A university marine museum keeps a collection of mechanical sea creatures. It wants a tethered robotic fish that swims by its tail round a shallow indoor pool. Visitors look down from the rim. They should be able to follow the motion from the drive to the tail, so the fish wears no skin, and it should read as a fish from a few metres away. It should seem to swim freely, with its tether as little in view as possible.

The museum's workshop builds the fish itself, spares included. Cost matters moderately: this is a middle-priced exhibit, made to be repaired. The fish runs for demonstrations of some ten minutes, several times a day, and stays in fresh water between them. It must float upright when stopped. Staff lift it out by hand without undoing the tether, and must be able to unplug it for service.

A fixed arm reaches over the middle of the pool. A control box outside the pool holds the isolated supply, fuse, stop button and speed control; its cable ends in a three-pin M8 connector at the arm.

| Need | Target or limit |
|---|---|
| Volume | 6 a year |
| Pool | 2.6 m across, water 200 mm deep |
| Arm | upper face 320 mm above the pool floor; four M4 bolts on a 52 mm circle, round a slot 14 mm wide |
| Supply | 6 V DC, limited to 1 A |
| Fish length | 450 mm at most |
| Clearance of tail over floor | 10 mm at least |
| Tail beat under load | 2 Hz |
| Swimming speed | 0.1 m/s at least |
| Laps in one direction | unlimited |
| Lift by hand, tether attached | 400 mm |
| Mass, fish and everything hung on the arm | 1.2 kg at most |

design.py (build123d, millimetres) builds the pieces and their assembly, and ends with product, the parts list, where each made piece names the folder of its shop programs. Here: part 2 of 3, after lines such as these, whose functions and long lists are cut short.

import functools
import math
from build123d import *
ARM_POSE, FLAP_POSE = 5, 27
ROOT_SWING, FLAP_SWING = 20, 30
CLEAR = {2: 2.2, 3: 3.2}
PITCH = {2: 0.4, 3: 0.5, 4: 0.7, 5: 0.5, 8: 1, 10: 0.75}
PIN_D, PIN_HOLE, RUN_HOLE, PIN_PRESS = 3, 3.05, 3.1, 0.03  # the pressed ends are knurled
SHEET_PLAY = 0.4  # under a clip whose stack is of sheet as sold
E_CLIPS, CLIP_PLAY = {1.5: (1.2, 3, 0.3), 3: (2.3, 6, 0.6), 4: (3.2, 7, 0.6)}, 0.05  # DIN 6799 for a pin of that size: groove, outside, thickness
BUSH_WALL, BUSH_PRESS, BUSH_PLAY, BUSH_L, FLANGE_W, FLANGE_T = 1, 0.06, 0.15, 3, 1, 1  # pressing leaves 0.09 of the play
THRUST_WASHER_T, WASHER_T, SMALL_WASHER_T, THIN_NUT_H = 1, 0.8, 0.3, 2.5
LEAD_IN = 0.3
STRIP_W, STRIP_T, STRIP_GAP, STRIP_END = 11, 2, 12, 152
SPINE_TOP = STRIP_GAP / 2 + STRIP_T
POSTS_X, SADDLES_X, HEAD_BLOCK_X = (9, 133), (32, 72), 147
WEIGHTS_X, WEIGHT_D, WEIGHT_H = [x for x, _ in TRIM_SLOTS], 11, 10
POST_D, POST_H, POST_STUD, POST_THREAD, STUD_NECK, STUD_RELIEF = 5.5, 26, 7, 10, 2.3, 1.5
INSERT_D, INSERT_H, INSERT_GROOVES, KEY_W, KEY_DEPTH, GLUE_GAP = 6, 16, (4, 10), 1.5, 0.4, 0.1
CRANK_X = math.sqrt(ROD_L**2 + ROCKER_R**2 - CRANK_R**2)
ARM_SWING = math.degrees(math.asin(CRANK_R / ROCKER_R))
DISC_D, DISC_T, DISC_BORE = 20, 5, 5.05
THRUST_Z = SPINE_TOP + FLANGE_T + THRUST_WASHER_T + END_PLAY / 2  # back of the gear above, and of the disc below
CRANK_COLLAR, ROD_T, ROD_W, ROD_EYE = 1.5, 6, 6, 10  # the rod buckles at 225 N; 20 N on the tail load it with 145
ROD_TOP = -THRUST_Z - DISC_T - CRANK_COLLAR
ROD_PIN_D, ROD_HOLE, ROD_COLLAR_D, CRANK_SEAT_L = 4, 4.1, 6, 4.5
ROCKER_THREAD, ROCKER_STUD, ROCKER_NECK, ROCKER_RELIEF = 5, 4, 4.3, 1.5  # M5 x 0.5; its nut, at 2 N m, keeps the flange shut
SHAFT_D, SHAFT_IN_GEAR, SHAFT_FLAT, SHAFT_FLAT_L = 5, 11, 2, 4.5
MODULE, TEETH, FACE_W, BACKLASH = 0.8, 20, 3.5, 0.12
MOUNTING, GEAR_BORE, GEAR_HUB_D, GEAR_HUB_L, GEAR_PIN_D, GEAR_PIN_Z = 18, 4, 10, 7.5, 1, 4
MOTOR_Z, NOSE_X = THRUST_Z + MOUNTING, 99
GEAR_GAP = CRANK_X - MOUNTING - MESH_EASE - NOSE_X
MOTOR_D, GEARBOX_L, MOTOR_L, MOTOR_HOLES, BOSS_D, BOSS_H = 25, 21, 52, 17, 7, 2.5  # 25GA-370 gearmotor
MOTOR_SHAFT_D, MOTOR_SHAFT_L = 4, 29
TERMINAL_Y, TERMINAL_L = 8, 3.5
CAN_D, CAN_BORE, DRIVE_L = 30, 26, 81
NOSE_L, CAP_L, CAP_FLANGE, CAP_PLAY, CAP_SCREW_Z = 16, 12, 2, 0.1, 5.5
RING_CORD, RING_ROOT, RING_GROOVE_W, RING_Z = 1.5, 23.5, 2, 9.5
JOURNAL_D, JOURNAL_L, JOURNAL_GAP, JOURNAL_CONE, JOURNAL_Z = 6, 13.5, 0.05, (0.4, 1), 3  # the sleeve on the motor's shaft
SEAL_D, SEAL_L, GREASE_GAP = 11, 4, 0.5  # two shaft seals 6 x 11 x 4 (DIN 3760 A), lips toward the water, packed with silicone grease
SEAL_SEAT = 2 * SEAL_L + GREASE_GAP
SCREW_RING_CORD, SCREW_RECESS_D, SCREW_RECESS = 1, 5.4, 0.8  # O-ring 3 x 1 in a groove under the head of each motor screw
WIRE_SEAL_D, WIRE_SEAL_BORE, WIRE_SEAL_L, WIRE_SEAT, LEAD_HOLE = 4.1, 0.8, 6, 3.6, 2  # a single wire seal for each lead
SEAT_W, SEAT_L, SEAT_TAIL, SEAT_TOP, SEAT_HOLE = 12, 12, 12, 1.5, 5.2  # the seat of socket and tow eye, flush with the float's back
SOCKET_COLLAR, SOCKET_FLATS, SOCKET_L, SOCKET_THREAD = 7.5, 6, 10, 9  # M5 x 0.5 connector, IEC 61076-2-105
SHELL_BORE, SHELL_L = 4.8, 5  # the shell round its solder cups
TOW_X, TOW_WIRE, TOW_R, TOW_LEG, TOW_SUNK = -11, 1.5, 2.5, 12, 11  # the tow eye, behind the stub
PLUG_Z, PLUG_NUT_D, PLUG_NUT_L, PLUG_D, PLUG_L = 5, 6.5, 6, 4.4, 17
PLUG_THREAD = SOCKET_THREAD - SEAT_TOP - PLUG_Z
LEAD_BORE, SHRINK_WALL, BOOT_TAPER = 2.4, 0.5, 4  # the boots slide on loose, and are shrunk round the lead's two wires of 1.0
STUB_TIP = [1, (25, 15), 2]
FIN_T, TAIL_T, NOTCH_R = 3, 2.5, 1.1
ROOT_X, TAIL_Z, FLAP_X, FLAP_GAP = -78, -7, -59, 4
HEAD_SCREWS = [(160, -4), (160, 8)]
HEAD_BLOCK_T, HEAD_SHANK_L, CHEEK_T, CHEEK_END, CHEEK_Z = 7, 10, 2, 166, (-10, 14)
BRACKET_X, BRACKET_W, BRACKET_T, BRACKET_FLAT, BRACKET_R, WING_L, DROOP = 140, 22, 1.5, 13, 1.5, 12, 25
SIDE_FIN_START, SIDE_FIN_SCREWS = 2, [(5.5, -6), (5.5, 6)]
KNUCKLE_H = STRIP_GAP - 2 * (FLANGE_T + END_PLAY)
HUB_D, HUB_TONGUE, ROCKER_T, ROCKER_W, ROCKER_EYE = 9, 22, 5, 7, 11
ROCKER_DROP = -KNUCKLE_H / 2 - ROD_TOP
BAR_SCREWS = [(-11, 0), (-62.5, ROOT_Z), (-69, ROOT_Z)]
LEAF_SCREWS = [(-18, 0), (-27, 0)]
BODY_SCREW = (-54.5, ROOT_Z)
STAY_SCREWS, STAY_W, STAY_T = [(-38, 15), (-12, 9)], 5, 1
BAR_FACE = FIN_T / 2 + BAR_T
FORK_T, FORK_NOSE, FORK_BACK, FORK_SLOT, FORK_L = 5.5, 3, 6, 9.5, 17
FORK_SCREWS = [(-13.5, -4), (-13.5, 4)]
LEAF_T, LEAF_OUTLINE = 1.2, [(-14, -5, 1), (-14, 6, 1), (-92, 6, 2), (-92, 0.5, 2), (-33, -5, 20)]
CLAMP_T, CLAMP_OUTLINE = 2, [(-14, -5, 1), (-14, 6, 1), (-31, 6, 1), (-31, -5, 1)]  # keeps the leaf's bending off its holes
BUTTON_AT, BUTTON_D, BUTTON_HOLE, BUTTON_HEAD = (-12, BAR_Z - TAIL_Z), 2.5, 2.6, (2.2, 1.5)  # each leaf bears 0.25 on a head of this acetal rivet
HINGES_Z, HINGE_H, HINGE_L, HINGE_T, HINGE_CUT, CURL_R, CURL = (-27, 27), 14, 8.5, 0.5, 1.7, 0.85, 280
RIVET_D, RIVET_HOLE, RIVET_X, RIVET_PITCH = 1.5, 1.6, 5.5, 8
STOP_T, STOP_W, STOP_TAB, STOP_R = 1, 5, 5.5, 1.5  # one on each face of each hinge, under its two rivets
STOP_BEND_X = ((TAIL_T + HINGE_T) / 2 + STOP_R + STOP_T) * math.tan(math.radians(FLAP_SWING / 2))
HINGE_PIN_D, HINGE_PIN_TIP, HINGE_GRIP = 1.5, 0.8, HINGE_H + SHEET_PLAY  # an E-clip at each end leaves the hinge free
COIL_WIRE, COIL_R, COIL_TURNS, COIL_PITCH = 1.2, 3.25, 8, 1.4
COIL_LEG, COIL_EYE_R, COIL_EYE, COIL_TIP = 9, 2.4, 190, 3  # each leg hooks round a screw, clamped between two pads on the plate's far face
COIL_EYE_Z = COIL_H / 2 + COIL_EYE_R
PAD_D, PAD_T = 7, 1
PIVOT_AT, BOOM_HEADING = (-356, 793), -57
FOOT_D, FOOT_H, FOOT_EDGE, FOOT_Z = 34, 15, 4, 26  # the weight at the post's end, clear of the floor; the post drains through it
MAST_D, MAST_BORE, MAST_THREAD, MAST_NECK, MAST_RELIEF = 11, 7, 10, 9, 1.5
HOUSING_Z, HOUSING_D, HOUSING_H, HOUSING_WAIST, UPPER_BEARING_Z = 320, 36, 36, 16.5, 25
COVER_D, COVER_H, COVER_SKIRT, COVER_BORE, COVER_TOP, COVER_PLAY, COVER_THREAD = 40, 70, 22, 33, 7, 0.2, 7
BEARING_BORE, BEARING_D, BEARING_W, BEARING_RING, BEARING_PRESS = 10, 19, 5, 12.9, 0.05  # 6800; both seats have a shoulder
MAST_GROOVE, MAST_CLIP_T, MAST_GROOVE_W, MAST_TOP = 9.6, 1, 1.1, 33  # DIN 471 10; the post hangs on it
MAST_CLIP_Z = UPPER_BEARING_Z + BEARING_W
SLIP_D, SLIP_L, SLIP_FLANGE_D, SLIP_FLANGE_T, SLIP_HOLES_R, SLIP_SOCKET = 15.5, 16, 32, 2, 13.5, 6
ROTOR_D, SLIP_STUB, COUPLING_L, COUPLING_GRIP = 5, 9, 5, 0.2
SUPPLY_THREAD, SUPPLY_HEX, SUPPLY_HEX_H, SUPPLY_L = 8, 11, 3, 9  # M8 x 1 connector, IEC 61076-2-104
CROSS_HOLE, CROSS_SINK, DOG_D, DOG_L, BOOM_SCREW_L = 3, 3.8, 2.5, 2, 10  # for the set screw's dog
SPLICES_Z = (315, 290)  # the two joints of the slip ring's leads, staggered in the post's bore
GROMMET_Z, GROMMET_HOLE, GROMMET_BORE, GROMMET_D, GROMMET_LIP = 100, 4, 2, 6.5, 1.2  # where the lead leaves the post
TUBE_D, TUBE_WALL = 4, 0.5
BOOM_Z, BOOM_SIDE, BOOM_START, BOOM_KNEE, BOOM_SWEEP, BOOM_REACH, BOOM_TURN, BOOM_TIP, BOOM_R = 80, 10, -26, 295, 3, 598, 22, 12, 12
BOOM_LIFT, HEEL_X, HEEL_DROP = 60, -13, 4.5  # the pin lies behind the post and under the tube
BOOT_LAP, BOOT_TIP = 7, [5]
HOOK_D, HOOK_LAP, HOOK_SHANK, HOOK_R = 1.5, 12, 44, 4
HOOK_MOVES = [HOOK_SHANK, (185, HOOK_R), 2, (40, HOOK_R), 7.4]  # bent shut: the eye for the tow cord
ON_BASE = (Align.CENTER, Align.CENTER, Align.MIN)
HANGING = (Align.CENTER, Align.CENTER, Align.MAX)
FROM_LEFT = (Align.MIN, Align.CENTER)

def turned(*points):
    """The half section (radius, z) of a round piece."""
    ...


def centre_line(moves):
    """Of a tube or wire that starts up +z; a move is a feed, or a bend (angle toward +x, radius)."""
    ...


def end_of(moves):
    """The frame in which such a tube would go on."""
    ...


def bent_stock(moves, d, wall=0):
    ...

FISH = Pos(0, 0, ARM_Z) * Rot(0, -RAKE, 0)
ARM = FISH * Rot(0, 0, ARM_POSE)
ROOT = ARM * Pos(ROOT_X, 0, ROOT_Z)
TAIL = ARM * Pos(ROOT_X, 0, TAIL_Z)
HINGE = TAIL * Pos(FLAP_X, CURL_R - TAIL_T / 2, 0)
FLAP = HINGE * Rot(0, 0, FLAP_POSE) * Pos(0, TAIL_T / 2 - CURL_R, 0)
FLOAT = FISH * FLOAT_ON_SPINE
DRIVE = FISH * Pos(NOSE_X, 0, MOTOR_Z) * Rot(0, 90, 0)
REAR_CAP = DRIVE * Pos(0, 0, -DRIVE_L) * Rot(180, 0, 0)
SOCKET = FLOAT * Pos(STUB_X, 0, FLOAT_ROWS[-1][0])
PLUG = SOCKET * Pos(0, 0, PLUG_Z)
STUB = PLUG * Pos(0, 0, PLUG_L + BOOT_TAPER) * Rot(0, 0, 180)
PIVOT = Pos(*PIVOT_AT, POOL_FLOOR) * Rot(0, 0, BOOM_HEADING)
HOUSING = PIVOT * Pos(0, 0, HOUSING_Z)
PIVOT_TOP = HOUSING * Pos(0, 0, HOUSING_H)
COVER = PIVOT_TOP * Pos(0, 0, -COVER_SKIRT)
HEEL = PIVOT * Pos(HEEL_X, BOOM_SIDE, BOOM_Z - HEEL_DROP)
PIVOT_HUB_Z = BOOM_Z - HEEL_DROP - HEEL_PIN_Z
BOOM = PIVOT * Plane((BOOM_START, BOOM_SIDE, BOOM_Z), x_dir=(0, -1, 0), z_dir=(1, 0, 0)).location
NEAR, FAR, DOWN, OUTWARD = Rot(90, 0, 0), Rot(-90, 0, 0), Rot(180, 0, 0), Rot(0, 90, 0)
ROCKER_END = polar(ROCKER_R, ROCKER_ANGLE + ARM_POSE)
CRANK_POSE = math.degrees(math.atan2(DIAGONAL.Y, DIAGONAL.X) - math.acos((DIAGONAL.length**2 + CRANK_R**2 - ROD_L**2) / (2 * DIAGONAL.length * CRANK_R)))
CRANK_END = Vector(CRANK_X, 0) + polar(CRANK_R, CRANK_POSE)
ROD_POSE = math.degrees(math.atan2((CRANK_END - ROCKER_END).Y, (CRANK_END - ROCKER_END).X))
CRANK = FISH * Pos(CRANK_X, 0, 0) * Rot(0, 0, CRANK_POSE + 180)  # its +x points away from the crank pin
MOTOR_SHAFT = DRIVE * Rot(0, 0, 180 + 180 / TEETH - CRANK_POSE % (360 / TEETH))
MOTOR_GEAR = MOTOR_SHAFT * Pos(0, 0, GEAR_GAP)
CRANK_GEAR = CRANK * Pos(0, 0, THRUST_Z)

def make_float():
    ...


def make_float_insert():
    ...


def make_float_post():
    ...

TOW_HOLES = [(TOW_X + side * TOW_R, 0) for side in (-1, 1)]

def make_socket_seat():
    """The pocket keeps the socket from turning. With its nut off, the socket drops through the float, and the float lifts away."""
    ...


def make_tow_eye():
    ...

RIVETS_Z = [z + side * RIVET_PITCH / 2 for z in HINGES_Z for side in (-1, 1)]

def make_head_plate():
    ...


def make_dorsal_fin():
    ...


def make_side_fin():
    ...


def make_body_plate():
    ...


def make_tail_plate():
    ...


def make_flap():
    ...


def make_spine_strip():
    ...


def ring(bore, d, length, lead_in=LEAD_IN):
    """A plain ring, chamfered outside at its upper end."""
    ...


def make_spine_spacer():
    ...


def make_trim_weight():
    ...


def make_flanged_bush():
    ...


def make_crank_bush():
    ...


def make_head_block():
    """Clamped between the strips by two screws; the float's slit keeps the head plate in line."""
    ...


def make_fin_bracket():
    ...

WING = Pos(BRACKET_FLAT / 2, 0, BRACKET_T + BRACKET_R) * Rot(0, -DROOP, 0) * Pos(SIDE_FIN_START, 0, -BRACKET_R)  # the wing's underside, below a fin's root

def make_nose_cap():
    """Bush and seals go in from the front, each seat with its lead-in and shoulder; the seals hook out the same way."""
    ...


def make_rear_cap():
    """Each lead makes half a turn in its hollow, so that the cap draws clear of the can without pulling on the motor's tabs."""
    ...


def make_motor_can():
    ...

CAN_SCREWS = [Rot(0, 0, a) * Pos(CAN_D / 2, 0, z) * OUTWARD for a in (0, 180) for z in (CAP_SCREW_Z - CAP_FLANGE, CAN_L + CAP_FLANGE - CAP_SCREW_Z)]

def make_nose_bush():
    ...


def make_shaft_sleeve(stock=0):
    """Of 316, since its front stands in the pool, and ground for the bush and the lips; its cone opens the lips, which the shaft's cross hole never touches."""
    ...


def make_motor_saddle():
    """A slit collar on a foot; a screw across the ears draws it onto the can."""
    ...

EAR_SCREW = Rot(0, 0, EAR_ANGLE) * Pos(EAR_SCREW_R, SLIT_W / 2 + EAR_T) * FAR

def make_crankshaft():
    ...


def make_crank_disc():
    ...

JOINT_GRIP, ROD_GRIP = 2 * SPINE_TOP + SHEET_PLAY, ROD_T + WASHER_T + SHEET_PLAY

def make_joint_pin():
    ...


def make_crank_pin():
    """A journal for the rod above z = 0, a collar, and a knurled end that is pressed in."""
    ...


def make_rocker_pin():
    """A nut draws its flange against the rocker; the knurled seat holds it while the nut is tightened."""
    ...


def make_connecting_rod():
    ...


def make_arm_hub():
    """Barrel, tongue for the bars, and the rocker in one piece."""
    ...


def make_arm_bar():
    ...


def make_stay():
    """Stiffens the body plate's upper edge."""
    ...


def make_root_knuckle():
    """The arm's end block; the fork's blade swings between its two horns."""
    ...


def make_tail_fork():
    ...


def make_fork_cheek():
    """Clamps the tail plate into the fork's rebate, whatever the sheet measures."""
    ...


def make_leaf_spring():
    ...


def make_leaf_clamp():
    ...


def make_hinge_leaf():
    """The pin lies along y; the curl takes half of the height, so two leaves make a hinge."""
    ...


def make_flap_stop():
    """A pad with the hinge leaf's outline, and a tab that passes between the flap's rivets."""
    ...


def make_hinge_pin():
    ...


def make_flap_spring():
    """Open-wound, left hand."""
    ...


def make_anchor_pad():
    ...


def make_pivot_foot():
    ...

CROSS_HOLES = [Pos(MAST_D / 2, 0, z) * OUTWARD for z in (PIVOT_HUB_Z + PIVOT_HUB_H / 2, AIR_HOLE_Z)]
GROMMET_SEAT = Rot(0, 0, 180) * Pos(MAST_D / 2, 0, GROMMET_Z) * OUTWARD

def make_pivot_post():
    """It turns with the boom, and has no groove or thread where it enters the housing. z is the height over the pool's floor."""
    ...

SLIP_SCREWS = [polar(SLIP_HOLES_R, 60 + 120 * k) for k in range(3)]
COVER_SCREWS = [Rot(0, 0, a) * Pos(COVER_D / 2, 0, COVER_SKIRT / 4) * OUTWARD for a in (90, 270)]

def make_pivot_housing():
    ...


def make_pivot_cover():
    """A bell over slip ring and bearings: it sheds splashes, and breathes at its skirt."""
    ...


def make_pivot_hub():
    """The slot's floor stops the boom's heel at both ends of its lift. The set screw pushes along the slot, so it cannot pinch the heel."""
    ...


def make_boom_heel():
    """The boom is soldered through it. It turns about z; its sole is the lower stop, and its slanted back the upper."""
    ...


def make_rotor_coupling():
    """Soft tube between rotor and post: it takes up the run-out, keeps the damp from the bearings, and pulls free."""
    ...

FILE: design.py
BOOM_MOVES = [BOOM_KNEE - BOOM_START, (BOOM_SWEEP, BOOM_R), BOOM_REACH - BOOM_KNEE, (BOOM_TURN, BOOM_R), BOOM_TIP]


def make_boom():
    """Level, under the water; its tip is turned toward the fish."""
    return bent_stock(BOOM_MOVES, TUBE_D, TUBE_WALL)


def make_boom_hook():
    return bent_stock(HOOK_MOVES, HOOK_D)


# ---- Bought units
def make_gearmotor():
    with BuildPart() as part:
        Cylinder(MOTOR_D / 2, GEARBOX_L, align=HANGING)
        Cylinder(MOTOR_D / 2 - 0.3, MOTOR_L, align=HANGING)
        Cylinder(3, MOTOR_L + 1, align=HANGING)
        Cylinder(BOSS_D / 2 - 0.02, BOSS_H, align=ON_BASE)
        with Locations((0, 0, -MOTOR_L)), GridLocations(0, 2 * TERMINAL_Y, 1, 2):
            Box(2, 0.4, TERMINAL_L, align=HANGING)
        Hole(MOTOR_SHAFT_D / 2 + 0.02, 6)
        with GridLocations(0, MOTOR_HOLES, 1, 2):
            Hole(1.5, 5)
    return part.part


def make_gearmotor_shaft():
    with BuildPart() as part:
        with Locations((0, 0, MOTOR_SHAFT_L)):
            Cylinder(MOTOR_SHAFT_D / 2, MOTOR_SHAFT_L + 5.9, align=HANGING)
        chamfer(part.edges().sort_by(Axis.Z)[-1], LEAD_IN)
        with Locations(Pos(0, 0, NOSE_L + GEAR_GAP + GEAR_PIN_Z) * OUTWARD):
            Hole(GEAR_PIN_D / 2)
    return part.part


def mitre_tooth():
    """An involute on the back cone that tapers toward the apex."""
    cone = MODULE * TEETH / 2 * math.sqrt(2)
    pressure = math.radians(20)

    def flank(height):
        a = math.acos(min(cone * math.cos(pressure) / (cone + height), 1))
        half = (math.pi * MODULE - BACKLASH) / 4 / cone + math.tan(pressure) - pressure - math.tan(a) + a
        return height, (cone + height) * half

    with BuildPart() as part:
        for share in (1, 1 - FACE_W / cone):
            r = share * MODULE * TEETH / 2
            with BuildSketch(Plane((r, 0, MOUNTING - r), x_dir=(1, 0, 1), z_dir=(-1, 0, 1))):
                left, right = ([(share * h, side * share * w) for h, w in map(flank, (-1.6 * MODULE, 0, MODULE))] for side in (1, -1))
                with BuildLine():
                    ThreePointArc(*left)
                    ThreePointArc(*right)
                    Line(left[0], right[0])
                    Line(left[2], right[2])
                make_face()
        loft(ruled=True)
    return part.part


def make_mitre_gear():
    r, dedendum = MODULE * TEETH / 2, 1.25 * MODULE / math.sqrt(2)
    heel, toe = (((r - dedendum) * share, MOUNTING - (r + dedendum) * share) for share in (1.01, 0.99 - FACE_W / r / math.sqrt(2)))
    with BuildPart() as part:
        revolve(turned((0, 0), (GEAR_HUB_D / 2, 0), (GEAR_HUB_D / 2, GEAR_HUB_L), (heel[0] - 1, GEAR_HUB_L), heel, toe, (0, toe[1])), Axis.Z)
        with PolarLocations(0, TEETH):
            add(mitre_tooth())
        Hole(GEAR_BORE / 2)
        with Locations(Pos(0, 0, GEAR_PIN_Z) * OUTWARD):
            Hole(GEAR_PIN_D / 2)
    return part.part


def make_lip_seal():
    """Its back at z = 0; the garter spring lies round the lip."""
    r, lip = SEAL_D / 2 + 0.1, JOURNAL_D / 2 - 0.25
    with BuildPart() as part:
        revolve(turned((lip + 0.6, 0), (r, 0, 0.3), (r, SEAL_L), (r - 0.8, SEAL_L), (r - 0.8, 1.2), (lip + 1.1, 1.2), (lip + 1, 3.3), (lip + 0.5, 3.3), (lip, 2.6)), Axis.Z)
        with Locations((0, 0, 2.4)):
            Torus(lip + 1.3, 0.4)
    return part.part


def boot(over, lap, tip):
    """Heat-shrink sleeve as shrunk: it laps a round of that diameter, tapers to z = 0, and follows the lead."""
    inside = [(over / 2, -BOOT_TAPER - lap), (over / 2, -BOOT_TAPER), (LEAD_BORE / 2, 0)]
    with BuildPart() as part:
        revolve(turned(*inside, *[(r + SHRINK_WALL, z) for r, z in reversed(inside)]), Axis.Z)
        add(bent_stock(tip, LEAD_BORE + 2 * SHRINK_WALL, SHRINK_WALL))
    return part.part


def make_fish_socket():
    with BuildPart() as part:
        Cylinder(SOCKET_COLLAR / 2, SOCKET_L, align=HANGING)
        Box(2 * SOCKET_COLLAR, SOCKET_FLATS, SOCKET_L, align=HANGING, mode=Mode.INTERSECT)
        Cylinder(2.5, SOCKET_THREAD, align=ON_BASE)
        with Locations((0, 0, -SOCKET_L)):
            Cylinder(SHELL_BORE / 2, SHELL_L, align=ON_BASE, mode=Mode.SUBTRACT)
    return part.part


def make_tether_plug():
    with BuildPart() as part:
        Cylinder(PLUG_NUT_D / 2, PLUG_NUT_L, align=ON_BASE)
        chamfer(part.edges().filter_by(GeomType.CIRCLE), LEAD_IN)
        Cylinder(PLUG_D / 2, PLUG_L, align=ON_BASE)
        Cylinder(2.5, PLUG_THREAD, align=ON_BASE, mode=Mode.SUBTRACT)
    return part.part


def make_plug_potting():
    """Soft resin that fills the stub: it seals the solder cups and each wire, and takes the flexing off the joints."""
    with BuildPart() as part:
        Cone(PLUG_D / 2, LEAD_BORE / 2, BOOT_TAPER, align=HANGING)
        add(bent_stock(STUB_TIP, LEAD_BORE))
    return part.part


def make_socket_potting():
    with BuildPart() as part:
        Cylinder(SHELL_BORE / 2, SHELL_L, align=ON_BASE)
    return part.part


def make_lead_grommet():
    """Its lip lies on the post at z = 0, and its bead snaps through the wall."""
    bore, neck, wall = GROMMET_BORE / 2, GROMMET_HOLE / 2 + 0.1, (MAST_D - MAST_BORE) / 2
    with BuildPart() as part:
        revolve(turned((bore, GROMMET_LIP), (GROMMET_D / 2, GROMMET_LIP, 0.8), (GROMMET_D / 2, 0), (neck, 0), (neck, -wall - 0.3), (neck + 0.3, -wall - 0.8),
                       (neck - 0.3, -wall - 1.4), (bore, -wall - 1.4)), Axis.Z)
    return part.part


def make_capacitor():
    """A ceramic disc whose legs reach across to the motor's terminals."""
    with BuildPart() as part:
        with Locations((6.5, 0)):
            Cylinder(2.2, 2)
        fillet(part.edges().filter_by(GeomType.CIRCLE), 0.6)
        with BuildSketch():
            Polygon((6.5, 0.5), (6.5, 1.2), (1, TERMINAL_Y + 0.4), (1, TERMINAL_Y - 0.3), align=None)
            mirror(about=Plane.XZ)
        extrude(amount=0.25, both=True)
    return part.part


def make_slip_ring_stator():
    with BuildPart() as part:
        Cylinder(SLIP_FLANGE_D / 2, SLIP_FLANGE_T, align=ON_BASE)
        Cylinder(SLIP_D / 2, SLIP_L, align=ON_BASE)
        with Locations((0, 0, SLIP_L)):
            Box(4.5, 6, SLIP_SOCKET, align=ON_BASE)
        Hole(ROTOR_D / 2 + 0.05, SLIP_L - 3)
        with Locations(*SLIP_SCREWS):
            Hole(CLEAR[2] / 2)
    return part.part


def make_slip_ring_rotor():
    with BuildPart() as part:
        with Locations((0, 0, -SLIP_STUB)):  # its two leads are potted into its lower end
            Cylinder(ROTOR_D / 2, SLIP_STUB + SLIP_L - 3.1, align=ON_BASE)
    return part.part


def make_supply_plug():
    with BuildPart() as part:
        with BuildSketch():
            RegularPolygon(SUPPLY_HEX / 2, 6, major_radius=False)
        extrude(amount=SUPPLY_HEX_H)
        Cylinder(4, SUPPLY_THREAD, align=HANGING)
        with Locations((0, 0, SUPPLY_HEX_H)):
            Cylinder(4, SUPPLY_L, align=ON_BASE)
            Cylinder(3, SUPPLY_L, align=ON_BASE, mode=Mode.SUBTRACT)
            with PolarLocations(1.7, 3):
                Cylinder(0.5, 6, align=ON_BASE)
    return part.part


# ---- Standard parts
def pan_screw(d, length):
    head, height = {2: (4, 1.6), 3: (5.6, 2.4)}[d]
    with BuildPart() as part:
        revolve(turned((0, -length), (0.38 * d, -length), (d / 2, 0.12 * d - length), (d / 2, 0), (head / 2, 0), (head / 2, height, 0.55 * height), (0, height)), Axis.Z)
        with Locations((0, 0, height)), PolarLocations(0, 2, angular_range=180):
            Box(0.55 * head, 0.2 * d, height, mode=Mode.SUBTRACT)
    return part.part


def socket_screw(section, key):
    with BuildPart() as part:
        revolve(turned(*section), Axis.Z)
        with BuildSketch():
            RegularPolygon(key / 2, 6, major_radius=False)
        extrude(amount=-0.7 * key, mode=Mode.SUBTRACT)
    return part.part


def set_screw(length):
    return socket_screw([(0, 0), (1.5, 0), (1.5, 0.36 - length), (1.15, -length), (0, -length)], 1.5)


def dog_screw(length):
    """ISO 4028 M4."""
    dog, root = DOG_D / 2, DOG_L - length
    return socket_screw([(0, 0), (2, 0), (2, root + 2 - dog), (dog, root), (dog, -length), (0, -length)], 2)


def sealing_screw(length):
    """M3, with a groove for an O-ring under its head."""
    groove = SCREW_RECESS_D / 2
    with BuildPart() as part:
        revolve(turned((0, -length), (1.15, -length), (1.5, 0.36 - length), (1.5, SCREW_RECESS), (groove, SCREW_RECESS), (groove, 0), (3.25, 0), (3.25, 2.6, 1.2), (0, 2.6)), Axis.Z)
        with BuildSketch(Plane.XY.offset(2.6)):
            RegularPolygon(1, 6, major_radius=False)
        extrude(amount=-1.3, mode=Mode.SUBTRACT)
    return part.part


def sunk_screw(length):
    return socket_screw([(0, 0), (2.24, 0), (1, -1.24), (1, 0.2 - length), (0.8, -length), (0, -length)], 1.3)


def make_lock_nut():
    with BuildPart() as part:
        with BuildSketch():
            RegularPolygon(2, 6, major_radius=False)
        extrude(amount=1.6)
        revolve(turned((1, 0), (1.95, 0), (2.4, 0.3), (2.4, 1.3), (1.95, 1.6), (1, 1.6)), Axis.Z, mode=Mode.INTERSECT)
        revolve(turned((1, 1.6), (1.9, 1.6), (1.6, 2.2), (1, 2.2)), Axis.Z)
    return part.part


def make_thin_nut():
    with BuildPart() as part:
        with BuildSketch():
            RegularPolygon(4, 6, major_radius=False)
        extrude(amount=THIN_NUT_H)
        revolve(turned((2.5, 0), (3.95, 0), (4.7, 0.55), (4.7, THIN_NUT_H - 0.55), (3.95, THIN_NUT_H), (2.5, THIN_NUT_H)), Axis.Z, mode=Mode.INTERSECT)
    return part.part


def e_clip(groove, d, t):
    with BuildPart() as part:
        with BuildSketch():
            Circle(d / 2)
            Circle(groove / 2, mode=Mode.SUBTRACT)
            Rectangle(d, 0.84 * groove, align=FROM_LEFT, mode=Mode.SUBTRACT)
        extrude(amount=t)
    return part.part


def make_circlip():
    with BuildPart() as part:
        with BuildSketch():
            Circle(MAST_GROOVE / 2 + 1.4)
            with Locations((MAST_GROOVE / 2 + 1.5, 0)), GridLocations(0, 3.2, 1, 2):
                Circle(1.3)
                Circle(0.6, mode=Mode.SUBTRACT)
            Circle(MAST_GROOVE / 2, mode=Mode.SUBTRACT)
            Rectangle(MAST_GROOVE, 0.8, align=FROM_LEFT, mode=Mode.SUBTRACT)
        extrude(amount=MAST_CLIP_T)
    return part.part


def rivet(grip, d=RIVET_D, head=1.3, height=0.9):
    r, dome = d / 2, height - 0.1
    with BuildPart() as part:
        revolve(turned((0, height), (head, height, dome), (head, 0), (r, 0), (r, -grip), (head, -grip), (head, -grip - height, dome), (0, -grip - height)), Axis.Z)
    return part.part


# ---- Places of the copies
def across(frame, points, near, far):
    """Bolts through upright plates: the head's place on the near side, and the grip."""
    return [(frame * Pos(x, -near, z) * NEAR, near + far) for x, z in points]


BRACKET = FISH * Pos(BRACKET_X, 0, -SPINE_TOP) * Rot(0, 0, 90) * DOWN
SIDE_FINS = [BRACKET * Rot(0, 0, a) * WING * Pos(0, 0, -BRACKET_T) * DOWN for a in (0, 180)]  # on top of the wings
SADDLES = [DRIVE * Pos(0, 0, x - NOSE_X) for x in SADDLES_X]
CAN = DRIVE * Pos(0, 0, CAP_FLANGE - DRIVE_L)
ROD_PINS = [FISH * Pos(p.X, p.Y, ROD_TOP) * DOWN for p in (CRANK_END, ROCKER_END)]
JOINT_PINS = [frame * Pos(0, 0, SPINE_TOP) * DOWN for frame in (FISH, ROOT, HEEL * NEAR)]
CLIPS, ROD_CLIPS = ([pin * Pos(0, 0, grip) * Rot(0, 0, -90) for pin in pins] for pins, grip in ((JOINT_PINS, JOINT_GRIP), (ROD_PINS, ROD_GRIP)))
BUSHES = [frame * turn * Pos(0, 0, -reach - FLANGE_T) for frame, reach in ((FISH * Pos(CRANK_X, 0), SPINE_TOP), (ARM, KNUCKLE_H / 2), (ROOT, KNUCKLE_H / 2))
          for turn in (Rot(), DOWN)]
LEAF_FACE = BAR_FACE + LEAF_T
ARM_BOLTS = [*across(ARM, [*BAR_SCREWS, BODY_SCREW], BAR_FACE, BAR_FACE), *across(ROOT, FORK_SCREWS, FORK_T / 2, FORK_T / 2)]
LEAF_BOLTS = across(ARM, LEAF_SCREWS, LEAF_FACE + CLAMP_T, LEAF_FACE + CLAMP_T)
HEAD_BOLTS = across(FISH, HEAD_SCREWS, FIN_T / 2 + CHEEK_T, FIN_T / 2)
STAY_BOLTS = across(ARM, STAY_SCREWS, FIN_T / 2 + STAY_T, FIN_T / 2 + SMALL_WASHER_T)
WING_WASHERS = [fin * Pos(x, y, FIN_T) for fin in SIDE_FINS for x, y in SIDE_FIN_SCREWS]
FIN_WASHERS = [*[place * Pos(0, 0, -grip) for place, grip in STAY_BOLTS], *WING_WASHERS]
FIN_BOLTS = [*STAY_BOLTS, *[(place * Pos(0, 0, SMALL_WASHER_T), SMALL_WASHER_T + FIN_T + BRACKET_T) for place in WING_WASHERS]]
HINGE_LEAVES = [HINGE * Pos(0, 0, z) * turn * FAR * Pos(0, 0, -CURL_R - HINGE_T) for turn in (Rot(0, 180, 0), Rot(0, 0, FLAP_POSE)) for z in HINGES_Z]
STOP_RIVETS = [TAIL * Pos(FLAP_X + RIVET_X, -TAIL_T / 2 - HINGE_T - STOP_T, z) * NEAR for z in RIVETS_Z]
LEAF_RIVETS = [FLAP * Pos(-RIVET_X, -TAIL_T / 2 - HINGE_T, z) * NEAR for z in RIVETS_Z]
FLAP_STOPS = [TAIL * Pos(FLAP_X + STOP_BEND_X, 0, z) * Rot(0, 180, 0) * side * Pos(0, 0, TAIL_T / 2 + under) for side, under in ((NEAR, HINGE_T), (FAR, 0)) for z in HINGES_Z]
HINGE_CLIPS = [HINGE * Pos(0, 0, z) * Rot(0, 0, -90) * turn * Pos(0, 0, HINGE_GRIP / 2) for z in HINGES_Z for turn in (Rot(), DOWN)]

SPRING_SEATS = [frame * Pos(side * COIL_LEG, -TAIL_T / 2, side * COIL_EYE_Z) * NEAR for frame, side in ((TAIL * Pos(FLAP_X, 0), 1), (FLAP, -1))]
SPRING_GRIP = TAIL_T + 2 * PAD_T + COIL_WIRE
GEAR_PINS = [gear * Pos(-GEAR_HUB_D / 2, 0, GEAR_PIN_Z) * OUTWARD for gear in (MOTOR_GEAR, CRANK_GEAR)]
MOTOR_SCREWS = [DRIVE * Pos(0, side * MOTOR_HOLES / 2) for side in (-1, 1)]
WIRE_SEALS = [DRIVE * Pos(0, side * TERMINAL_Y, -DRIVE_L) for side in (1, -1)]
MOTOR_TABS = [DRIVE * Rot(0, 0, a) * Pos(0, -TERMINAL_Y, 0.5 - NOSE_L - MOTOR_L - TERMINAL_L) for a in (0, 180)]  # each across from its lead's seal
BOOM_SCREW = PIVOT * CROSS_HOLES[0] * Pos(0, 0, BOOM_SCREW_L - DOG_L - (CROSS_SINK - DOG_D) / 2)
DISC_SCREW = CRANK * Pos(SHAFT_FLAT + 6, 0, -THRUST_Z - DISC_T / 2) * OUTWARD
BEARINGS = [HOUSING * Pos(0, 0, z) for z in (0, UPPER_BEARING_Z)]
BOOM_BOOTS = [BOOM * end * Pos(0, 0, BOOT_TAPER) for end in (end_of(BOOM_MOVES), DOWN)]
GROMMET = PIVOT * GROMMET_SEAT
SOCKET_BACK = SOCKET * Pos(0, 0, -SEAT_TOP - SOCKET_L)
TOW_EYE = SOCKET * Pos(TOW_X, 0, TOW_LEG - TOW_SUNK + TOW_R)  # the top of its bow
HOOK = BOOM * end_of(BOOM_MOVES[:3]) * Pos(0, (TUBE_D + HOOK_D) / 2, -HOOK_LAP) * Rot(0, 0, 180)
STUB_END = STUB * end_of(STUB_TIP)


# ---- Words for the product's description
def at(frame, x=0, y=0, z=0):
    return [round(v, 3) for v in (frame * Pos(x, y, z)).position]


def way(frame, x=0, y=0, z=0):
    return [round(v, 6) for v in ((frame * Pos(x, y, z)).position - frame.position).normalized()]


def copies(name, *numbers):
    return [f"{name}-{n}" for n in numbers or (1,)]


def put(names, direction, travel=25):
    return {"put": [names] if isinstance(names, str) else names, "from": direction, "travel": travel}


def group(name, first, *steps):
    return {"group": name, "steps": [{"put": [first]}, *steps]}


def made(name, material, finish, **more):
    return {name: {"folder": name.lower().replace(" ", "_"), "material": material, "finish": finish, **more}}


def thread(male, d, start, end, y=0):
    return {"male": male, "d": d, "pitch": PITCH[d], "from": [0, y, start], "to": [0, y, end]}


if __name__ == "__main__":
    strip, spacer, weight, bush, saddle = make_spine_strip(), make_spine_spacer(), make_trim_weight(), make_flanged_bush(), make_motor_saddle()
    post, insert, side_fin, bar, leaf = make_float_post(), make_float_insert(), make_side_fin(), make_arm_bar(), make_leaf_spring()
    joint_pin, hinge_leaf, flap_stop, crank_bush, leaf_clamp = make_joint_pin(), make_hinge_leaf(), make_flap_stop(), make_crank_bush(), make_leaf_clamp()
    m2x6, m2x8, m2x10, m2x16, m3x8, m3x20, m3x25 = (pan_screw(*size) for size in ((2, 6), (2, 8), (2, 10), (2, 16), (3, 8), (3, 20), (3, 25)))
    clip, rod_clip, hinge_clip = (e_clip(*E_CLIPS[d]) for d in (PIN_D, ROD_PIN_D, HINGE_PIN_D))
    nut, thin_nut, cap_screw, motor_screw = make_lock_nut(), make_thin_nut(), sunk_screw(6), sealing_screw(20)
    gear, lip_seal, anchor_pad, boom_boot = make_mitre_gear(), make_lip_seal(), make_anchor_pad(), boot(TUBE_D, BOOT_LAP, BOOT_TIP)
    gear_pin, wire_seal = ring(0.6, GEAR_PIN_D, GEAR_HUB_D, 0.1), ring(WIRE_SEAL_BORE, WIRE_SEAL_D, WIRE_SEAL_L, 0.5)
    thrust_washer, nylon_washer, small_washer = ring(5.3, 10, THRUST_WASHER_T, 0), ring(4.3, 9, WASHER_T, 0), ring(CLEAR[2], 5, SMALL_WASHER_T, 0)
    leaf_rivet, stop_rivet, hinge_pin = rivet(TAIL_T + HINGE_T), rivet(TAIL_T + HINGE_T + 2 * STOP_T), make_hinge_pin()
    o_ring, screw_ring = (Torus((bore + cord) / 2, cord / 2) for bore, cord in ((RING_ROOT, RING_CORD), (3, SCREW_RING_CORD)))
    inner_ring, outer_ring = ring(BEARING_BORE, BEARING_RING, BEARING_W, 0), ring(BEARING_RING + 0.4, BEARING_D, BEARING_W)

    assembly = Compound(children=[
        HOUSING * make_pivot_housing(),  # Pivot housing-1
        COVER * make_pivot_cover(),  # Pivot cover-1
        *[COVER * place * m3x8 for place in COVER_SCREWS],  # Cover screw
        COVER * Pos(0, 0, COVER_H) * make_supply_plug(),  # Supply plug-1
        *[place * inner_ring for place in BEARINGS],  # Bearing inner ring
        *[place * outer_ring for place in BEARINGS],  # Bearing outer ring
        PIVOT * make_pivot_post(),  # Pivot post-1
        PIVOT * Pos(0, 0, FOOT_Z) * make_pivot_foot(),  # Pivot foot-1
        PIVOT * Pos(0, 0, PIVOT_HUB_Z) * make_pivot_hub(),  # Pivot hub-1
        GROMMET * make_lead_grommet(),  # Lead grommet-1
        HOUSING * Pos(0, 0, MAST_CLIP_Z) * make_circlip(),  # Post clip-1
        PIVOT_TOP * make_slip_ring_stator(),  # Slip ring stator-1
        PIVOT_TOP * make_slip_ring_rotor(),  # Slip ring rotor-1
        HOUSING * Pos(0, 0, MAST_TOP - COUPLING_L) * make_rotor_coupling(),  # Rotor coupling-1
        *[PIVOT_TOP * Pos(p.X, p.Y, SLIP_FLANGE_T) * m2x6 for p in SLIP_SCREWS],  # Slip ring screw
        HEEL * NEAR * make_boom_heel(),  # Boom heel-1
        BOOM * make_boom(),  # Boom-1
        HOOK * make_boom_hook(),  # Boom hook-1
        *[place * boom_boot for place in BOOM_BOOTS],  # Boom boot
        BOOM_SCREW * dog_screw(BOOM_SCREW_L),  # Boom screw-1
        *[FISH * Pos(0, 0, z) * strip for z in (-SPINE_TOP, STRIP_GAP / 2)],  # Spine strip
        *[FISH * Pos(x, 0, -STRIP_GAP / 2) * spacer for x in (*SADDLES_X, *POSTS_X)],  # Spine spacer
        *[FISH * Pos(x, 0, -SPINE_TOP) * DOWN * m3x20 for x in SADDLES_X],  # Spine screw
        *[FISH * Pos(x, 0, -SPINE_TOP - under) * DOWN * m3x25 for x, under in zip(POSTS_X, (0, BRACKET_T))],  # Post screw
        *[FISH * Pos(x, 0, -STRIP_GAP / 2) * weight for x in WEIGHTS_X],  # Trim weight
        *[FISH * Pos(x, 0, -SPINE_TOP) * DOWN * m3x8 for x in WEIGHTS_X],  # Weight screw
        *[place * crank_bush for place in BUSHES[:2]],  # Crank bush
        *[place * bush for place in BUSHES[2:]],  # Flanged bush
        FISH * NEAR * make_head_block(),  # Head block-1
        FISH * Pos(HEAD_BLOCK_X, 0, SPINE_TOP) * pan_screw(3, 6),  # Upper block screw-1
        FISH * Pos(HEAD_BLOCK_X, 0, -SPINE_TOP - BRACKET_T) * DOWN * m3x8,  # Lower block screw-1
        FISH * Pos(0, FIN_T / 2) * NEAR * make_head_plate(),  # Head plate-1
        BRACKET * make_fin_bracket(),  # Fin bracket-1
        *[place * side_fin for place in SIDE_FINS],  # Side fin
        *[FISH * Pos(x, 0, SPINE_TOP) * post for x in POSTS_X],  # Float post
        *[FISH * Pos(x, 0, SPINE_TOP + POST_H) * insert for x in POSTS_X],  # Float insert
        FLOAT * make_float(),  # Float-1
        FLOAT * Pos(0, FIN_T / 2) * NEAR * make_dorsal_fin(),  # Dorsal fin-1
        SOCKET * DOWN * make_socket_seat(),  # Socket seat-1
        SOCKET * Pos(0, 0, -SEAT_TOP) * make_fish_socket(),  # Fish socket-1
        SOCKET_BACK * make_socket_potting(),  # Socket potting-1
        SOCKET * thin_nut,  # Socket nut-1
        SOCKET * Pos(*TOW_HOLES[0], -TOW_SUNK) * make_tow_eye(),  # Tow eye-1
        PLUG * make_tether_plug(),  # Tether plug-1
        STUB * boot(PLUG_D, PLUG_L - PLUG_NUT_L - 0.5, STUB_TIP),  # Tether stub-1
        STUB * make_plug_potting(),  # Plug potting-1
        *[place * saddle for place in SADDLES],  # Motor saddle
        *[place * EAR_SCREW * m2x8 for place in SADDLES],  # Saddle screw
        CAN * make_motor_can(),  # Motor can-1
        DRIVE * make_nose_cap(),  # Nose cap-1
        REAR_CAP * make_rear_cap(),  # Rear cap-1
        *[CAN * place * cap_screw for place in CAN_SCREWS],  # Cap screw
        *[cap * Pos(0, 0, -RING_Z) * o_ring for cap in (DRIVE, REAR_CAP)],  # Cap O-ring
        DRIVE * Pos(0, 0, -SEAL_SEAT) * DOWN * make_nose_bush(),  # Nose bush-1
        *[DRIVE * Pos(0, 0, -depth) * lip_seal for depth in (SEAL_SEAT, SEAL_L)],  # Lip seal
        MOTOR_SHAFT * Pos(0, 0, JOURNAL_Z - NOSE_L) * make_shaft_sleeve(),  # Shaft sleeve-1
        *[place * wire_seal for place in WIRE_SEALS],  # Wire seal
        DRIVE * Pos(0, 0, -NOSE_L) * make_gearmotor(),  # Gearmotor-1
        MOTOR_SHAFT * Pos(0, 0, -NOSE_L) * make_gearmotor_shaft(),  # Gearmotor shaft-1
        DRIVE * Pos(0, 0, -NOSE_L - MOTOR_L - 1.5) * make_capacitor(),  # Capacitor-1
        *[place * Pos(0, 0, SCREW_RECESS / 2) * screw_ring for place in MOTOR_SCREWS],  # Screw O-ring
        *[place * motor_screw for place in MOTOR_SCREWS],  # Motor screw
        MOTOR_GEAR * gear,  # Motor gear-1
        CRANK_GEAR * gear,  # Crank gear-1
        *[place * gear_pin for place in GEAR_PINS],  # Gear pin
        CRANK * Pos(0, 0, -THRUST_Z - DISC_T) * make_crankshaft(),  # Crankshaft-1
        *[CRANK * turn * Pos(0, 0, THRUST_Z - THRUST_WASHER_T) * thrust_washer for turn in (DOWN, Rot())],  # Thrust washer
        CRANK * Pos(0, 0, -THRUST_Z) * DOWN * make_crank_disc(),  # Crank disc-1
        DISC_SCREW * set_screw(6),  # Disc screw-1
        ROD_PINS[0] * make_crank_pin(),  # Crank pin-1
        ROD_PINS[1] * make_rocker_pin(),  # Rocker pin-1
        ROD_PINS[1] * Pos(0, 0, -ROCKER_DROP - ROCKER_T) * DOWN * thin_nut,  # Rocker nut-1
        FISH * Pos(ROCKER_END.X, ROCKER_END.Y, ROD_TOP - SHEET_PLAY / 2 - ROD_T) * Rot(0, 0, ROD_POSE) * make_connecting_rod(),  # Connecting rod-1
        *[pin * Pos(0, 0, ROD_GRIP - WASHER_T) * nylon_washer for pin in ROD_PINS],  # Rod washer
        *[place * rod_clip for place in ROD_CLIPS],  # Rod clip
        *[place * joint_pin for place in JOINT_PINS],  # Joint pin
        *[place * clip for place in CLIPS],  # Pin clip
        ARM * make_arm_hub(),  # Arm hub-1
        *[ARM * Pos(0, y) * NEAR * bar for y in (-FIN_T / 2, BAR_FACE)],  # Arm bar
        ARM * Pos(0, FIN_T / 2) * NEAR * make_body_plate(),  # Body plate-1
        ARM * Pos(0, -FIN_T / 2) * NEAR * make_stay(),  # Stay-1
        ROOT * make_root_knuckle(),  # Root knuckle-1
        *[ARM * Pos(0, y) * NEAR * leaf for y in (-BAR_FACE, LEAF_FACE)],  # Leaf spring
        *[ARM * Pos(0, y) * NEAR * leaf_clamp for y in (-LEAF_FACE, LEAF_FACE + CLAMP_T)],  # Leaf clamp
        TAIL * Pos(0, -TAIL_T / 2) * NEAR * Pos(*BUTTON_AT) * rivet(TAIL_T, BUTTON_D, *BUTTON_HEAD),  # Leaf button-1
        ROOT * NEAR * make_tail_fork(),  # Tail fork-1
        ROOT * Pos(0, FORK_T / 2) * NEAR * make_fork_cheek(),  # Fork cheek-1
        TAIL * Pos(0, TAIL_T / 2) * NEAR * make_tail_plate(),  # Tail plate-1
        FLAP * Pos(0, TAIL_T / 2) * NEAR * make_flap(),  # Flap-1
        *[place * hinge_leaf for place in HINGE_LEAVES],  # Hinge leaf
        *[place * leaf_rivet for place in LEAF_RIVETS],  # Hinge rivet
        *[HINGE * Pos(0, 0, z) * hinge_pin for z in HINGES_Z],  # Hinge pin
        *[place * hinge_clip for place in HINGE_CLIPS],  # Hinge clip
        *[place * flap_stop for place in FLAP_STOPS],  # Flap stop
        *[place * stop_rivet for place in STOP_RIVETS],  # Stop rivet
        HINGE * make_flap_spring(),  # Flap spring-1
        *[place * Pos(0, 0, -depth) * anchor_pad for place in SPRING_SEATS for depth in (TAIL_T + PAD_T, SPRING_GRIP)],  # Anchor pad
        *[place * small_washer for place in SPRING_SEATS],  # Anchor washer
        *[place * Pos(0, 0, SMALL_WASHER_T) * m2x10 for place in SPRING_SEATS],  # Anchor screw
        *[place * Pos(0, 0, -SPRING_GRIP) * DOWN * nut for place in SPRING_SEATS],  # Anchor nut
        *[place * m2x10 for place, _ in ARM_BOLTS],  # Arm screw
        *[place * Pos(0, 0, -grip) * DOWN * nut for place, grip in ARM_BOLTS],  # Arm nut
        *[place * m2x16 for place, _ in LEAF_BOLTS],  # Leaf screw
        *[place * Pos(0, 0, -grip) * DOWN * nut for place, grip in LEAF_BOLTS],  # Leaf nut
        *[place * m2x10 for place, _ in HEAD_BOLTS],  # Head screw
        *[place * Pos(0, 0, -grip) * DOWN * small_washer for place, grip in HEAD_BOLTS],  # Head washer
        *[place * Pos(0, 0, -grip - SMALL_WASHER_T) * DOWN * nut for place, grip in HEAD_BOLTS],  # Head nut
        *[place * m2x10 for place, _ in FIN_BOLTS],  # Fin screw
        *[place * small_washer for place in FIN_WASHERS],  # Fin washer
        *[place * Pos(0, 0, -grip) * DOWN * nut for place, grip in FIN_BOLTS],  # Fin nut
    ])

    RED, OLD_BRASS, DULL_BRASS, STAINLESS = "#c42d0c plastic", "#4b4522 brass", "#8a6f30 brass", "stainless steel"
    GEARMOTOR = "25GA-370 DC gear motor 6 V 3 W, 45:1, 120 rpm at 0.1 Nm, round shaft 4 x 29, cross-drilled to order"
    SLIP_RING = "capsule slip ring 15.5 mm, flange 32 with three holes on 27, 2 ways, 24 V 2 A"
    up, down, fore, aft = way(FISH, z=1), way(FISH, z=-1), way(FISH, x=1), way(FISH, x=-1)
    near, far, behind = way(ARM, y=-1), way(ARM, y=1), way(ARM, x=-1)
    above, below = [0, 0, 1], [0, 0, -1]
    gear_words = {"bought": "mitre gear, module 0.8, 20 teeth, bore 4, cross-drilled to order", "finish": "black plastic", "material": "acetal (POM)"}
    boot_words = {"finish": "black rubber", "material": "TPE"}
    resin_words = {"bought": "soft polyurethane potting resin, 60 Shore A", "finish": "black rubber", "material": "TPU"}
    spring_words = {"finish": STAINLESS, "material": "stainless spring steel 301"}
    boom_line = BOOM * centre_line(BOOM_MOVES)
    poles = list(zip(("plus", "minus"), WIRE_SEALS))
    in_post = [at(PIVOT * Rot(0, 0, 22.5 * z), 2.4, 0, z) for z in range(SPLICES_Z[1] - 14, GROMMET_Z + 14, -2)]  # a loose coil
    in_well = [at(SOCKET_BACK * Rot(0, 0, 45 * k), min(k, 3.8), 0, -6 - 0.85 * k) for k in range(1, 20)]  # the slack that lets the socket lift out
    in_boom = [list(edge @ t) for edge in boom_line.edges().filter_by(GeomType.LINE) for t in (0.02, 0.5, 0.98)]
    on_circle = math.degrees(math.atan2(SOCKET.position.X - PIVOT_AT[0], PIVOT_AT[1]))  # the yaw that heads the fish along its circle

    def beat(step, swing, lag):
        """An angle that follows the tail arm's by that lag, after so many quarter turns of the crank."""
        return round(swing * math.cos(math.radians(90 * step - CRANK_POSE + ROD_POSE + 180 - lag)), 1)

    # Screws and studs in tapped metal go in with medium threadlocker.
    fasteners = {
        "Slip ring screw": "ISO7045 M2x6", "Spine screw": "ISO7045 M3x20", "Post screw": "ISO7045 M3x25", "Weight screw": "ISO7045 M3x8",
        "Upper block screw": "ISO7045 M3x6", "Lower block screw": "ISO7045 M3x8", "Saddle screw": "ISO7045 M2x8", "Cap screw": "ISO10642 M2x6",
        "Cover screw": "ISO7045 M3x8", "Disc screw": "ISO4026 M3x6", "Socket nut": "ISO4035 M5x0.5", "Rocker nut": "ISO4035 M5x0.5",
        # These stand two pitches out of nylon-insert nuts as high as 2.9.
        "Arm screw": "ISO7045 M2x10", "Leaf screw": "ISO7045 M2x16", "Head screw": "ISO7045 M2x10", "Fin screw": "ISO7045 M2x10", "Anchor screw": "ISO7045 M2x10",
        "Arm nut": "ISO10511 M2", "Leaf nut": "ISO10511 M2", "Head nut": "ISO10511 M2", "Fin nut": "ISO10511 M2", "Anchor nut": "ISO10511 M2",
        "Head washer": "ISO7089 M2", "Fin washer": "ISO7089 M2", "Anchor washer": "ISO7089 M2"}

    product = {
        "name": "Tethered exhibit fish",
        "yearly": 6,
        "pieces": {
            **made("Float", "foam", "#7f8577 paint"),  # rigid closed-cell PVC foam of 60 kg/m3
            **{name: entry for fin in ("Head plate", "Dorsal fin", "Side fin", "Body plate", "Tail plate", "Flap") for name, entry in made(fin, "ABS", RED).items()},
            **made("Spine strip", "brass C260", OLD_BRASS),
            **made("Fin bracket", "brass C260", OLD_BRASS),
            **made("Arm bar", "brass C260", OLD_BRASS),
            **made("Stay", "brass C260", DULL_BRASS),
            **made("Hinge leaf", "brass C260", OLD_BRASS),
            **made("Flap stop", "brass C260", OLD_BRASS),
            **made("Boom", "brass C260", OLD_BRASS),
            **made("Boom hook", "brass C260", OLD_BRASS),
            **made("Fork cheek", "brass C260", OLD_BRASS),
            **made("Leaf clamp", "brass C260", OLD_BRASS),
            **made("Anchor pad", "brass C260", DULL_BRASS),
            **made("Tow eye", "stainless steel 316", STAINLESS),
            **made("Hinge pin", "stainless steel 316", STAINLESS),
            **made("Flap spring", "stainless spring steel 301", "#a09a78 stainless steel", flexible=True),
            **made("Rotor coupling", "silicone", "black rubber"),
            **made("Socket seat", "PVC", "#7f8577 plastic"),
            **made("Spine spacer", "brass C360", OLD_BRASS),
            **made("Trim weight", "brass C360", OLD_BRASS),
            **made("Head block", "brass C360", OLD_BRASS),
            **made("Motor saddle", "brass C360", OLD_BRASS),
            **made("Crank disc", "brass C360", OLD_BRASS),
            **made("Arm hub", "brass C360", OLD_BRASS),
            **made("Root knuckle", "brass C360", OLD_BRASS),
            **made("Tail fork", "brass C360", OLD_BRASS),
            **made("Float post", "brass C360", OLD_BRASS, threads=[thread(True, 3, POST_H + STUD_RELIEF, POST_H + POST_STUD)]),
            **made("Float insert", "brass C360", "brass", threads=[thread(False, 3, 0, INSERT_H)]),
            **made("Pivot foot", "brass C360", DULL_BRASS, threads=[thread(False, 10, 0, FOOT_H)]),
            **made("Pivot hub", "brass C360", DULL_BRASS),
            **made("Boom heel", "brass C360", DULL_BRASS),
            **made("Pivot post", "stainless steel 304", "blackened steel", threads=[thread(True, 10, FOOT_Z + FOOT_H - MAST_THREAD, FOOT_Z + FOOT_H - MAST_RELIEF)]),
            **made("Pivot housing", "acetal (POM)", "black plastic"),
            **made("Pivot cover", "acetal (POM)", "black plastic"),
            **made("Shaft sleeve", "stainless steel 316", STAINLESS),
            **made("Nose bush", "phosphor bronze", "bronze"),
            **made("Crankshaft", "stainless steel 303", STAINLESS),
            **made("Crank pin", "stainless steel 303", STAINLESS),
            **made("Rocker pin", "stainless steel 303", STAINLESS, threads=[thread(True, ROCKER_THREAD, -ROCKER_DROP - ROCKER_T, -ROCKER_DROP - ROCKER_T - ROCKER_STUD)]),
            **made("Joint pin", "stainless steel 303", STAINLESS),
            **made("Leaf spring", "stainless spring steel 301", "#55523f stainless steel", flexible=True),
            **made("Flanged bush", "acetal (POM)", "white plastic"),
            **made("Crank bush", "acetal (POM)", "white plastic"),
            **made("Connecting rod", "acetal (POM)", "black plastic"),
            **made("Motor can", "acetal (POM)", "black plastic"),
            **made("Nose cap", "acetal (POM)", "black plastic"),
            **made("Rear cap", "acetal (POM)", "black plastic"),
            "Gearmotor": {"bought": GEARMOTOR, "finish": "zinc steel", "grams": 82, "threads": [thread(False, 3, 0, -5, side * MOTOR_HOLES / 2) for side in (-1, 1)]},
            "Gearmotor shaft": {"bought": GEARMOTOR, "finish": STAINLESS, "material": "stainless steel 304", "grams": 3},
            "Motor gear": gear_words,
            "Crank gear": gear_words,
            "Lip seal": {"bought": "rotary shaft seal DIN 3760 A 6 x 11 x 4 NBR, stainless garter spring", "finish": "black rubber", "material": "rubber NBR"},
            "Cap O-ring": {"bought": "ORING 23.5x1.5", "material": "rubber NBR"},
            "Screw O-ring": {"bought": "ORING 3x1", "material": "rubber NBR"},
            "Wire seal": {"bought": "single wire seal for a 3.6 cavity and wire of 0.9 to 1.2, silicone", "finish": "black rubber", "material": "silicone"},
            "Boom boot": {"bought": "adhesive-lined heat-shrink sleeve 6/2, 16 long", **boot_words},
            "Tether stub": {"bought": "adhesive-lined heat-shrink sleeve 6/2, 24 long", **boot_words},
            "Plug potting": resin_words,
            "Socket potting": resin_words,
            "Lead grommet": {"bought": "push-in grommet for a 4 hole in a 2 wall, bore 2", "finish": "black rubber", "material": "rubber EPDM"},
            "Fish socket": {"bought": "M5 panel connector, male, 3 pins, 60 V 1 A, rear-mounted, collar 6 across flats, solder cups in a potting shell, IP68", "finish": "nickel", "grams": 2,
                            "threads": [thread(True, 5, 0, SOCKET_THREAD)]},
            "Tether plug": {"bought": "M5 cable connector, female, 3 pins, 60 V 1 A, solder cups, IP67", "finish": "nickel", "grams": 2, "threads": [thread(False, 5, 0, PLUG_THREAD)]},
            "Boom screw": {"bought": "dog point set screw ISO 4028 M4 x 10", "finish": STAINLESS, "material": "stainless steel 304",
                           "threads": [thread(True, 4, 0, DOG_L - BOOM_SCREW_L)]},
            "Motor screw": {"bought": "sealing screw M3 x 20, socket pan head grooved for an O-ring", "finish": STAINLESS, "material": "stainless steel 304", "threads": [thread(True, 3, 0, -20)]},
            "Post clip": {"bought": "circlip DIN 471 10 x 1", **spring_words, "flexible": True},
            "Pin clip": {"bought": "DIN6799 2.3", **spring_words},
            "Rod clip": {"bought": "DIN6799 3.2", **spring_words},
            "Hinge clip": {"bought": "E-clip DIN 6799 for a 1.2 groove", **spring_words, "flexible": True},
            "Gear pin": {"bought": "spring pin ISO 8752 1 x 10", **spring_words},
            **{name: {"bought": "BEARING 6800", "finish": STAINLESS, "material": "stainless steel 420"}
               for name in ("Bearing inner ring", "Bearing outer ring")},
            "Capacitor": {"bought": "ceramic disc capacitor 100 nF 50 V", "finish": "orange plastic", "grams": 0.2},

            "Slip ring stator": {"bought": SLIP_RING, "finish": "black plastic", "grams": 5},
            "Slip ring rotor": {"bought": SLIP_RING, "finish": "black plastic", "grams": 1},
            "Supply plug": {"bought": "M8 panel plug, 3 pins, 30 V 4 A, with sealing ring and leads, IP67", "finish": "nickel", "grams": 6,
                            "threads": [thread(True, 8, 0, -SUPPLY_THREAD)]},
            "Hinge rivet": {"bought": "RIVET 1.5x3", "finish": OLD_BRASS, "material": "brass C260"},
            "Stop rivet": {"bought": "RIVET 1.5x5", "finish": OLD_BRASS, "material": "brass C260"},
            "Leaf button": {"bought": "RIVET 2.5x2.5", "finish": "white plastic", "material": "acetal (POM)"},  # its second head is formed hot
            "Thrust washer": {"bought": "PTFE washer 5.3 x 10 x 1", "finish": "white plastic", "material": "PTFE"},  # it takes up no water, so the crank keeps its end play
            "Rod washer": {"bought": "NYLON M4"},
            **{name: {"bought": size, "finish": STAINLESS, "material": "stainless steel 304"} for name, size in fasteners.items()},
        },
        "bodies": {
            "pool": ["Pivot housing-1", "Pivot cover-1"],
            "post": ["Pivot post-1", "Pivot foot-1", "Pivot hub-1", "Post clip-1", "Boom screw-1", "Lead grommet-1", "Joint pin-3", "Pin clip-3", "Slip ring rotor-1",
                     "Rotor coupling-1", *copies("Bearing inner ring", 1, 2)],
            "boom": ["Boom heel-1", "Boom-1", "Boom hook-1", *copies("Boom boot", 1, 2)],
            "fish": ["Float-1", "Dorsal fin-1", "Socket seat-1", "Fish socket-1", "Socket nut-1", "Socket potting-1", "Tow eye-1", "Tether plug-1", "Tether stub-1", "Plug potting-1",
                     "Head block-1", "Head plate-1", "Fin bracket-1", "Upper block screw-1", "Lower block screw-1",
                     "Motor can-1", "Nose cap-1", "Rear cap-1", "Nose bush-1", "Gearmotor-1", "Capacitor-1", "Joint pin-1", "Pin clip-1",
                     *[copy for name in ("Lip seal", "Spine strip", "Spine screw", "Post screw", "Trim weight", "Weight screw", "Crank bush",
                                         "Side fin", "Float post", "Float insert", "Motor saddle", "Saddle screw", "Cap O-ring", "Screw O-ring", "Wire seal",
                                         "Motor screw", "Head screw", "Head washer", "Head nut") for copy in copies(name, 1, 2)],
                     *[copy for name in ("Spine spacer", "Cap screw") for copy in copies(name, 1, 2, 3, 4)],
                     *[copy for name in ("Fin screw", "Fin washer", "Fin nut") for copy in copies(name, 3, 4, 5, 6)]],
            "motor shaft": ["Gearmotor shaft-1", "Shaft sleeve-1", "Motor gear-1", "Gear pin-1"],
            "crank": ["Crankshaft-1", "Crank gear-1", "Gear pin-2", "Crank disc-1", "Disc screw-1", "Crank pin-1", "Rod washer-1", "Rod clip-1", *copies("Thrust washer", 1, 2)],
            "rod": ["Connecting rod-1"],
            "arm": ["Arm hub-1", "Rocker pin-1", "Rocker nut-1", "Rod washer-2", "Rod clip-2", "Body plate-1", "Stay-1", "Root knuckle-1",
                    *[copy for name in ("Arm bar", "Leaf spring", "Leaf clamp", "Leaf screw", "Leaf nut", "Fin screw", "Fin washer", "Fin nut") for copy in copies(name, 1, 2)],
                    *[copy for name in ("Flanged bush", "Arm screw", "Arm nut") for copy in copies(name, 1, 2, 3, 4)]],
            "tail": ["Tail fork-1", "Fork cheek-1", "Tail plate-1", "Leaf button-1", "Joint pin-2", "Pin clip-2", "Flap spring-1", *copies("Arm screw", 5, 6), *copies("Arm nut", 5, 6),
                     *copies("Hinge leaf", 1, 2), *copies("Stop rivet", 1, 2, 3, 4), *copies("Hinge pin", 1, 2), *copies("Flap stop", 1, 2, 3, 4),
                     *copies("Hinge clip", 1, 2, 3, 4), *copies("Anchor pad", 1, 2), "Anchor screw-1", "Anchor washer-1", "Anchor nut-1"],
            "flap": ["Flap-1", *copies("Hinge leaf", 3, 4), *copies("Hinge rivet", 1, 2, 3, 4), *copies("Anchor pad", 3, 4), "Anchor screw-2", "Anchor washer-2", "Anchor nut-2"],
        },
        "joins": [
            *[[f"Flanged bush-{n}", seat, "press"] for n, seat in enumerate(("Arm hub-1", "Arm hub-1", "Root knuckle-1", "Root knuckle-1"), 1)],
            *[[copy, f"Spine strip-{n}", "press"] for n in (1, 2) for copy in (f"Crank bush-{n}", *copies("Spine spacer", 1, 2, 3, 4))],
            ["Nose bush-1", "Nose cap-1", "press"], ["Crank pin-1", "Crank disc-1", "press"], ["Rocker pin-1", "Arm hub-1", "press"], ["Lead grommet-1", "Pivot post-1", "press"],
            ["Gear pin-1", "Gearmotor shaft-1", "press"], ["Gear pin-2", "Crankshaft-1", "press"],
            *[[copy, seat, "press"] for name, seat in (("Bearing outer ring", "Pivot housing-1"), ("Wire seal", "Rear cap-1"), ("Lip seal", "Nose cap-1")) for copy in copies(name, 1, 2)],
            *[["Rotor coupling-1", copy, "press"] for copy in ("Slip ring rotor-1", "Pivot post-1")],
            *[[copy, "Motor can-1", "clamp"] for copy in copies("Motor saddle", 1, 2)],
            *[[copy, "Float-1", "glue"] for copy in ("Float insert-1", "Float insert-2", "Dorsal fin-1", "Socket seat-1")],  # polyurethane
            ["Shaft sleeve-1", "Gearmotor shaft-1", "glue"],  # retaining compound, which also seals the gap
            ["Tow eye-1", "Socket seat-1", "glue"],  # epoxy
            ["Boom boot-1", "Boom-1", "glue"], ["Boom boot-2", "Boom-1", "glue"], ["Tether stub-1", "Tether plug-1", "glue"],  # their own lining
            ["Plug potting-1", "Tether plug-1", "glue"], ["Socket potting-1", "Fish socket-1", "glue"],  # the resin bonds as it cures
            ["Capacitor-1", "Gearmotor-1", "solder"], ["Boom hook-1", "Boom-1", "solder"], ["Boom-1", "Boom heel-1", "solder"],  # soft solder
        ],
        "joints": [
            {"name": "orbit", "type": "hinge", "on": "pool", "moves": "post", "at": at(HOUSING, z=MAST_CLIP_Z / 2), "axis": above},
            {"name": "lift", "type": "hinge", "on": "post", "moves": "boom", "at": at(HEEL), "axis": way(HEEL, y=-1), "range": [0, BOOM_LIFT]},
            {"name": "yaw", "type": "hinge", "on": "boom", "moves": "fish", "at": at(TOW_EYE), "axis": above, "range": [-30, 60], "slack": True},
            {"name": "crank", "type": "hinge", "on": "fish", "moves": "crank", "at": at(CRANK), "axis": up},
            {"name": "motor", "type": "hinge", "on": "fish", "moves": "motor shaft", "at": at(DRIVE), "axis": fore},
            {"name": "big end", "type": "hinge", "on": "crank", "moves": "rod", "at": at(ROD_PINS[0], z=ROD_T / 2), "axis": up},
            {"name": "tail arm", "type": "hinge", "on": "fish", "moves": "arm", "at": at(ARM), "axis": up, "range": [round(side * ARM_SWING - ARM_POSE, 2) for side in (-1, 1)]},
            {"name": "tail root", "type": "hinge", "on": "arm", "moves": "tail", "at": at(ROOT), "axis": up, "range": [-ROOT_SWING, ROOT_SWING]},
            {"name": "flap", "type": "hinge", "on": "tail", "moves": "flap", "at": at(HINGE), "axis": up, "range": [-FLAP_SWING - FLAP_POSE, FLAP_SWING - FLAP_POSE], "holds_by": "load"},
        ],
        "loops": [{"between": ["rod", "arm"], "at": at(ROD_PINS[1], z=ROD_T / 2), "axis": up}],
        "couples": [{"follows": "motor", "drive": "crank", "ratio": -1, "between": ["Motor gear-1", "Crank gear-1"]}],
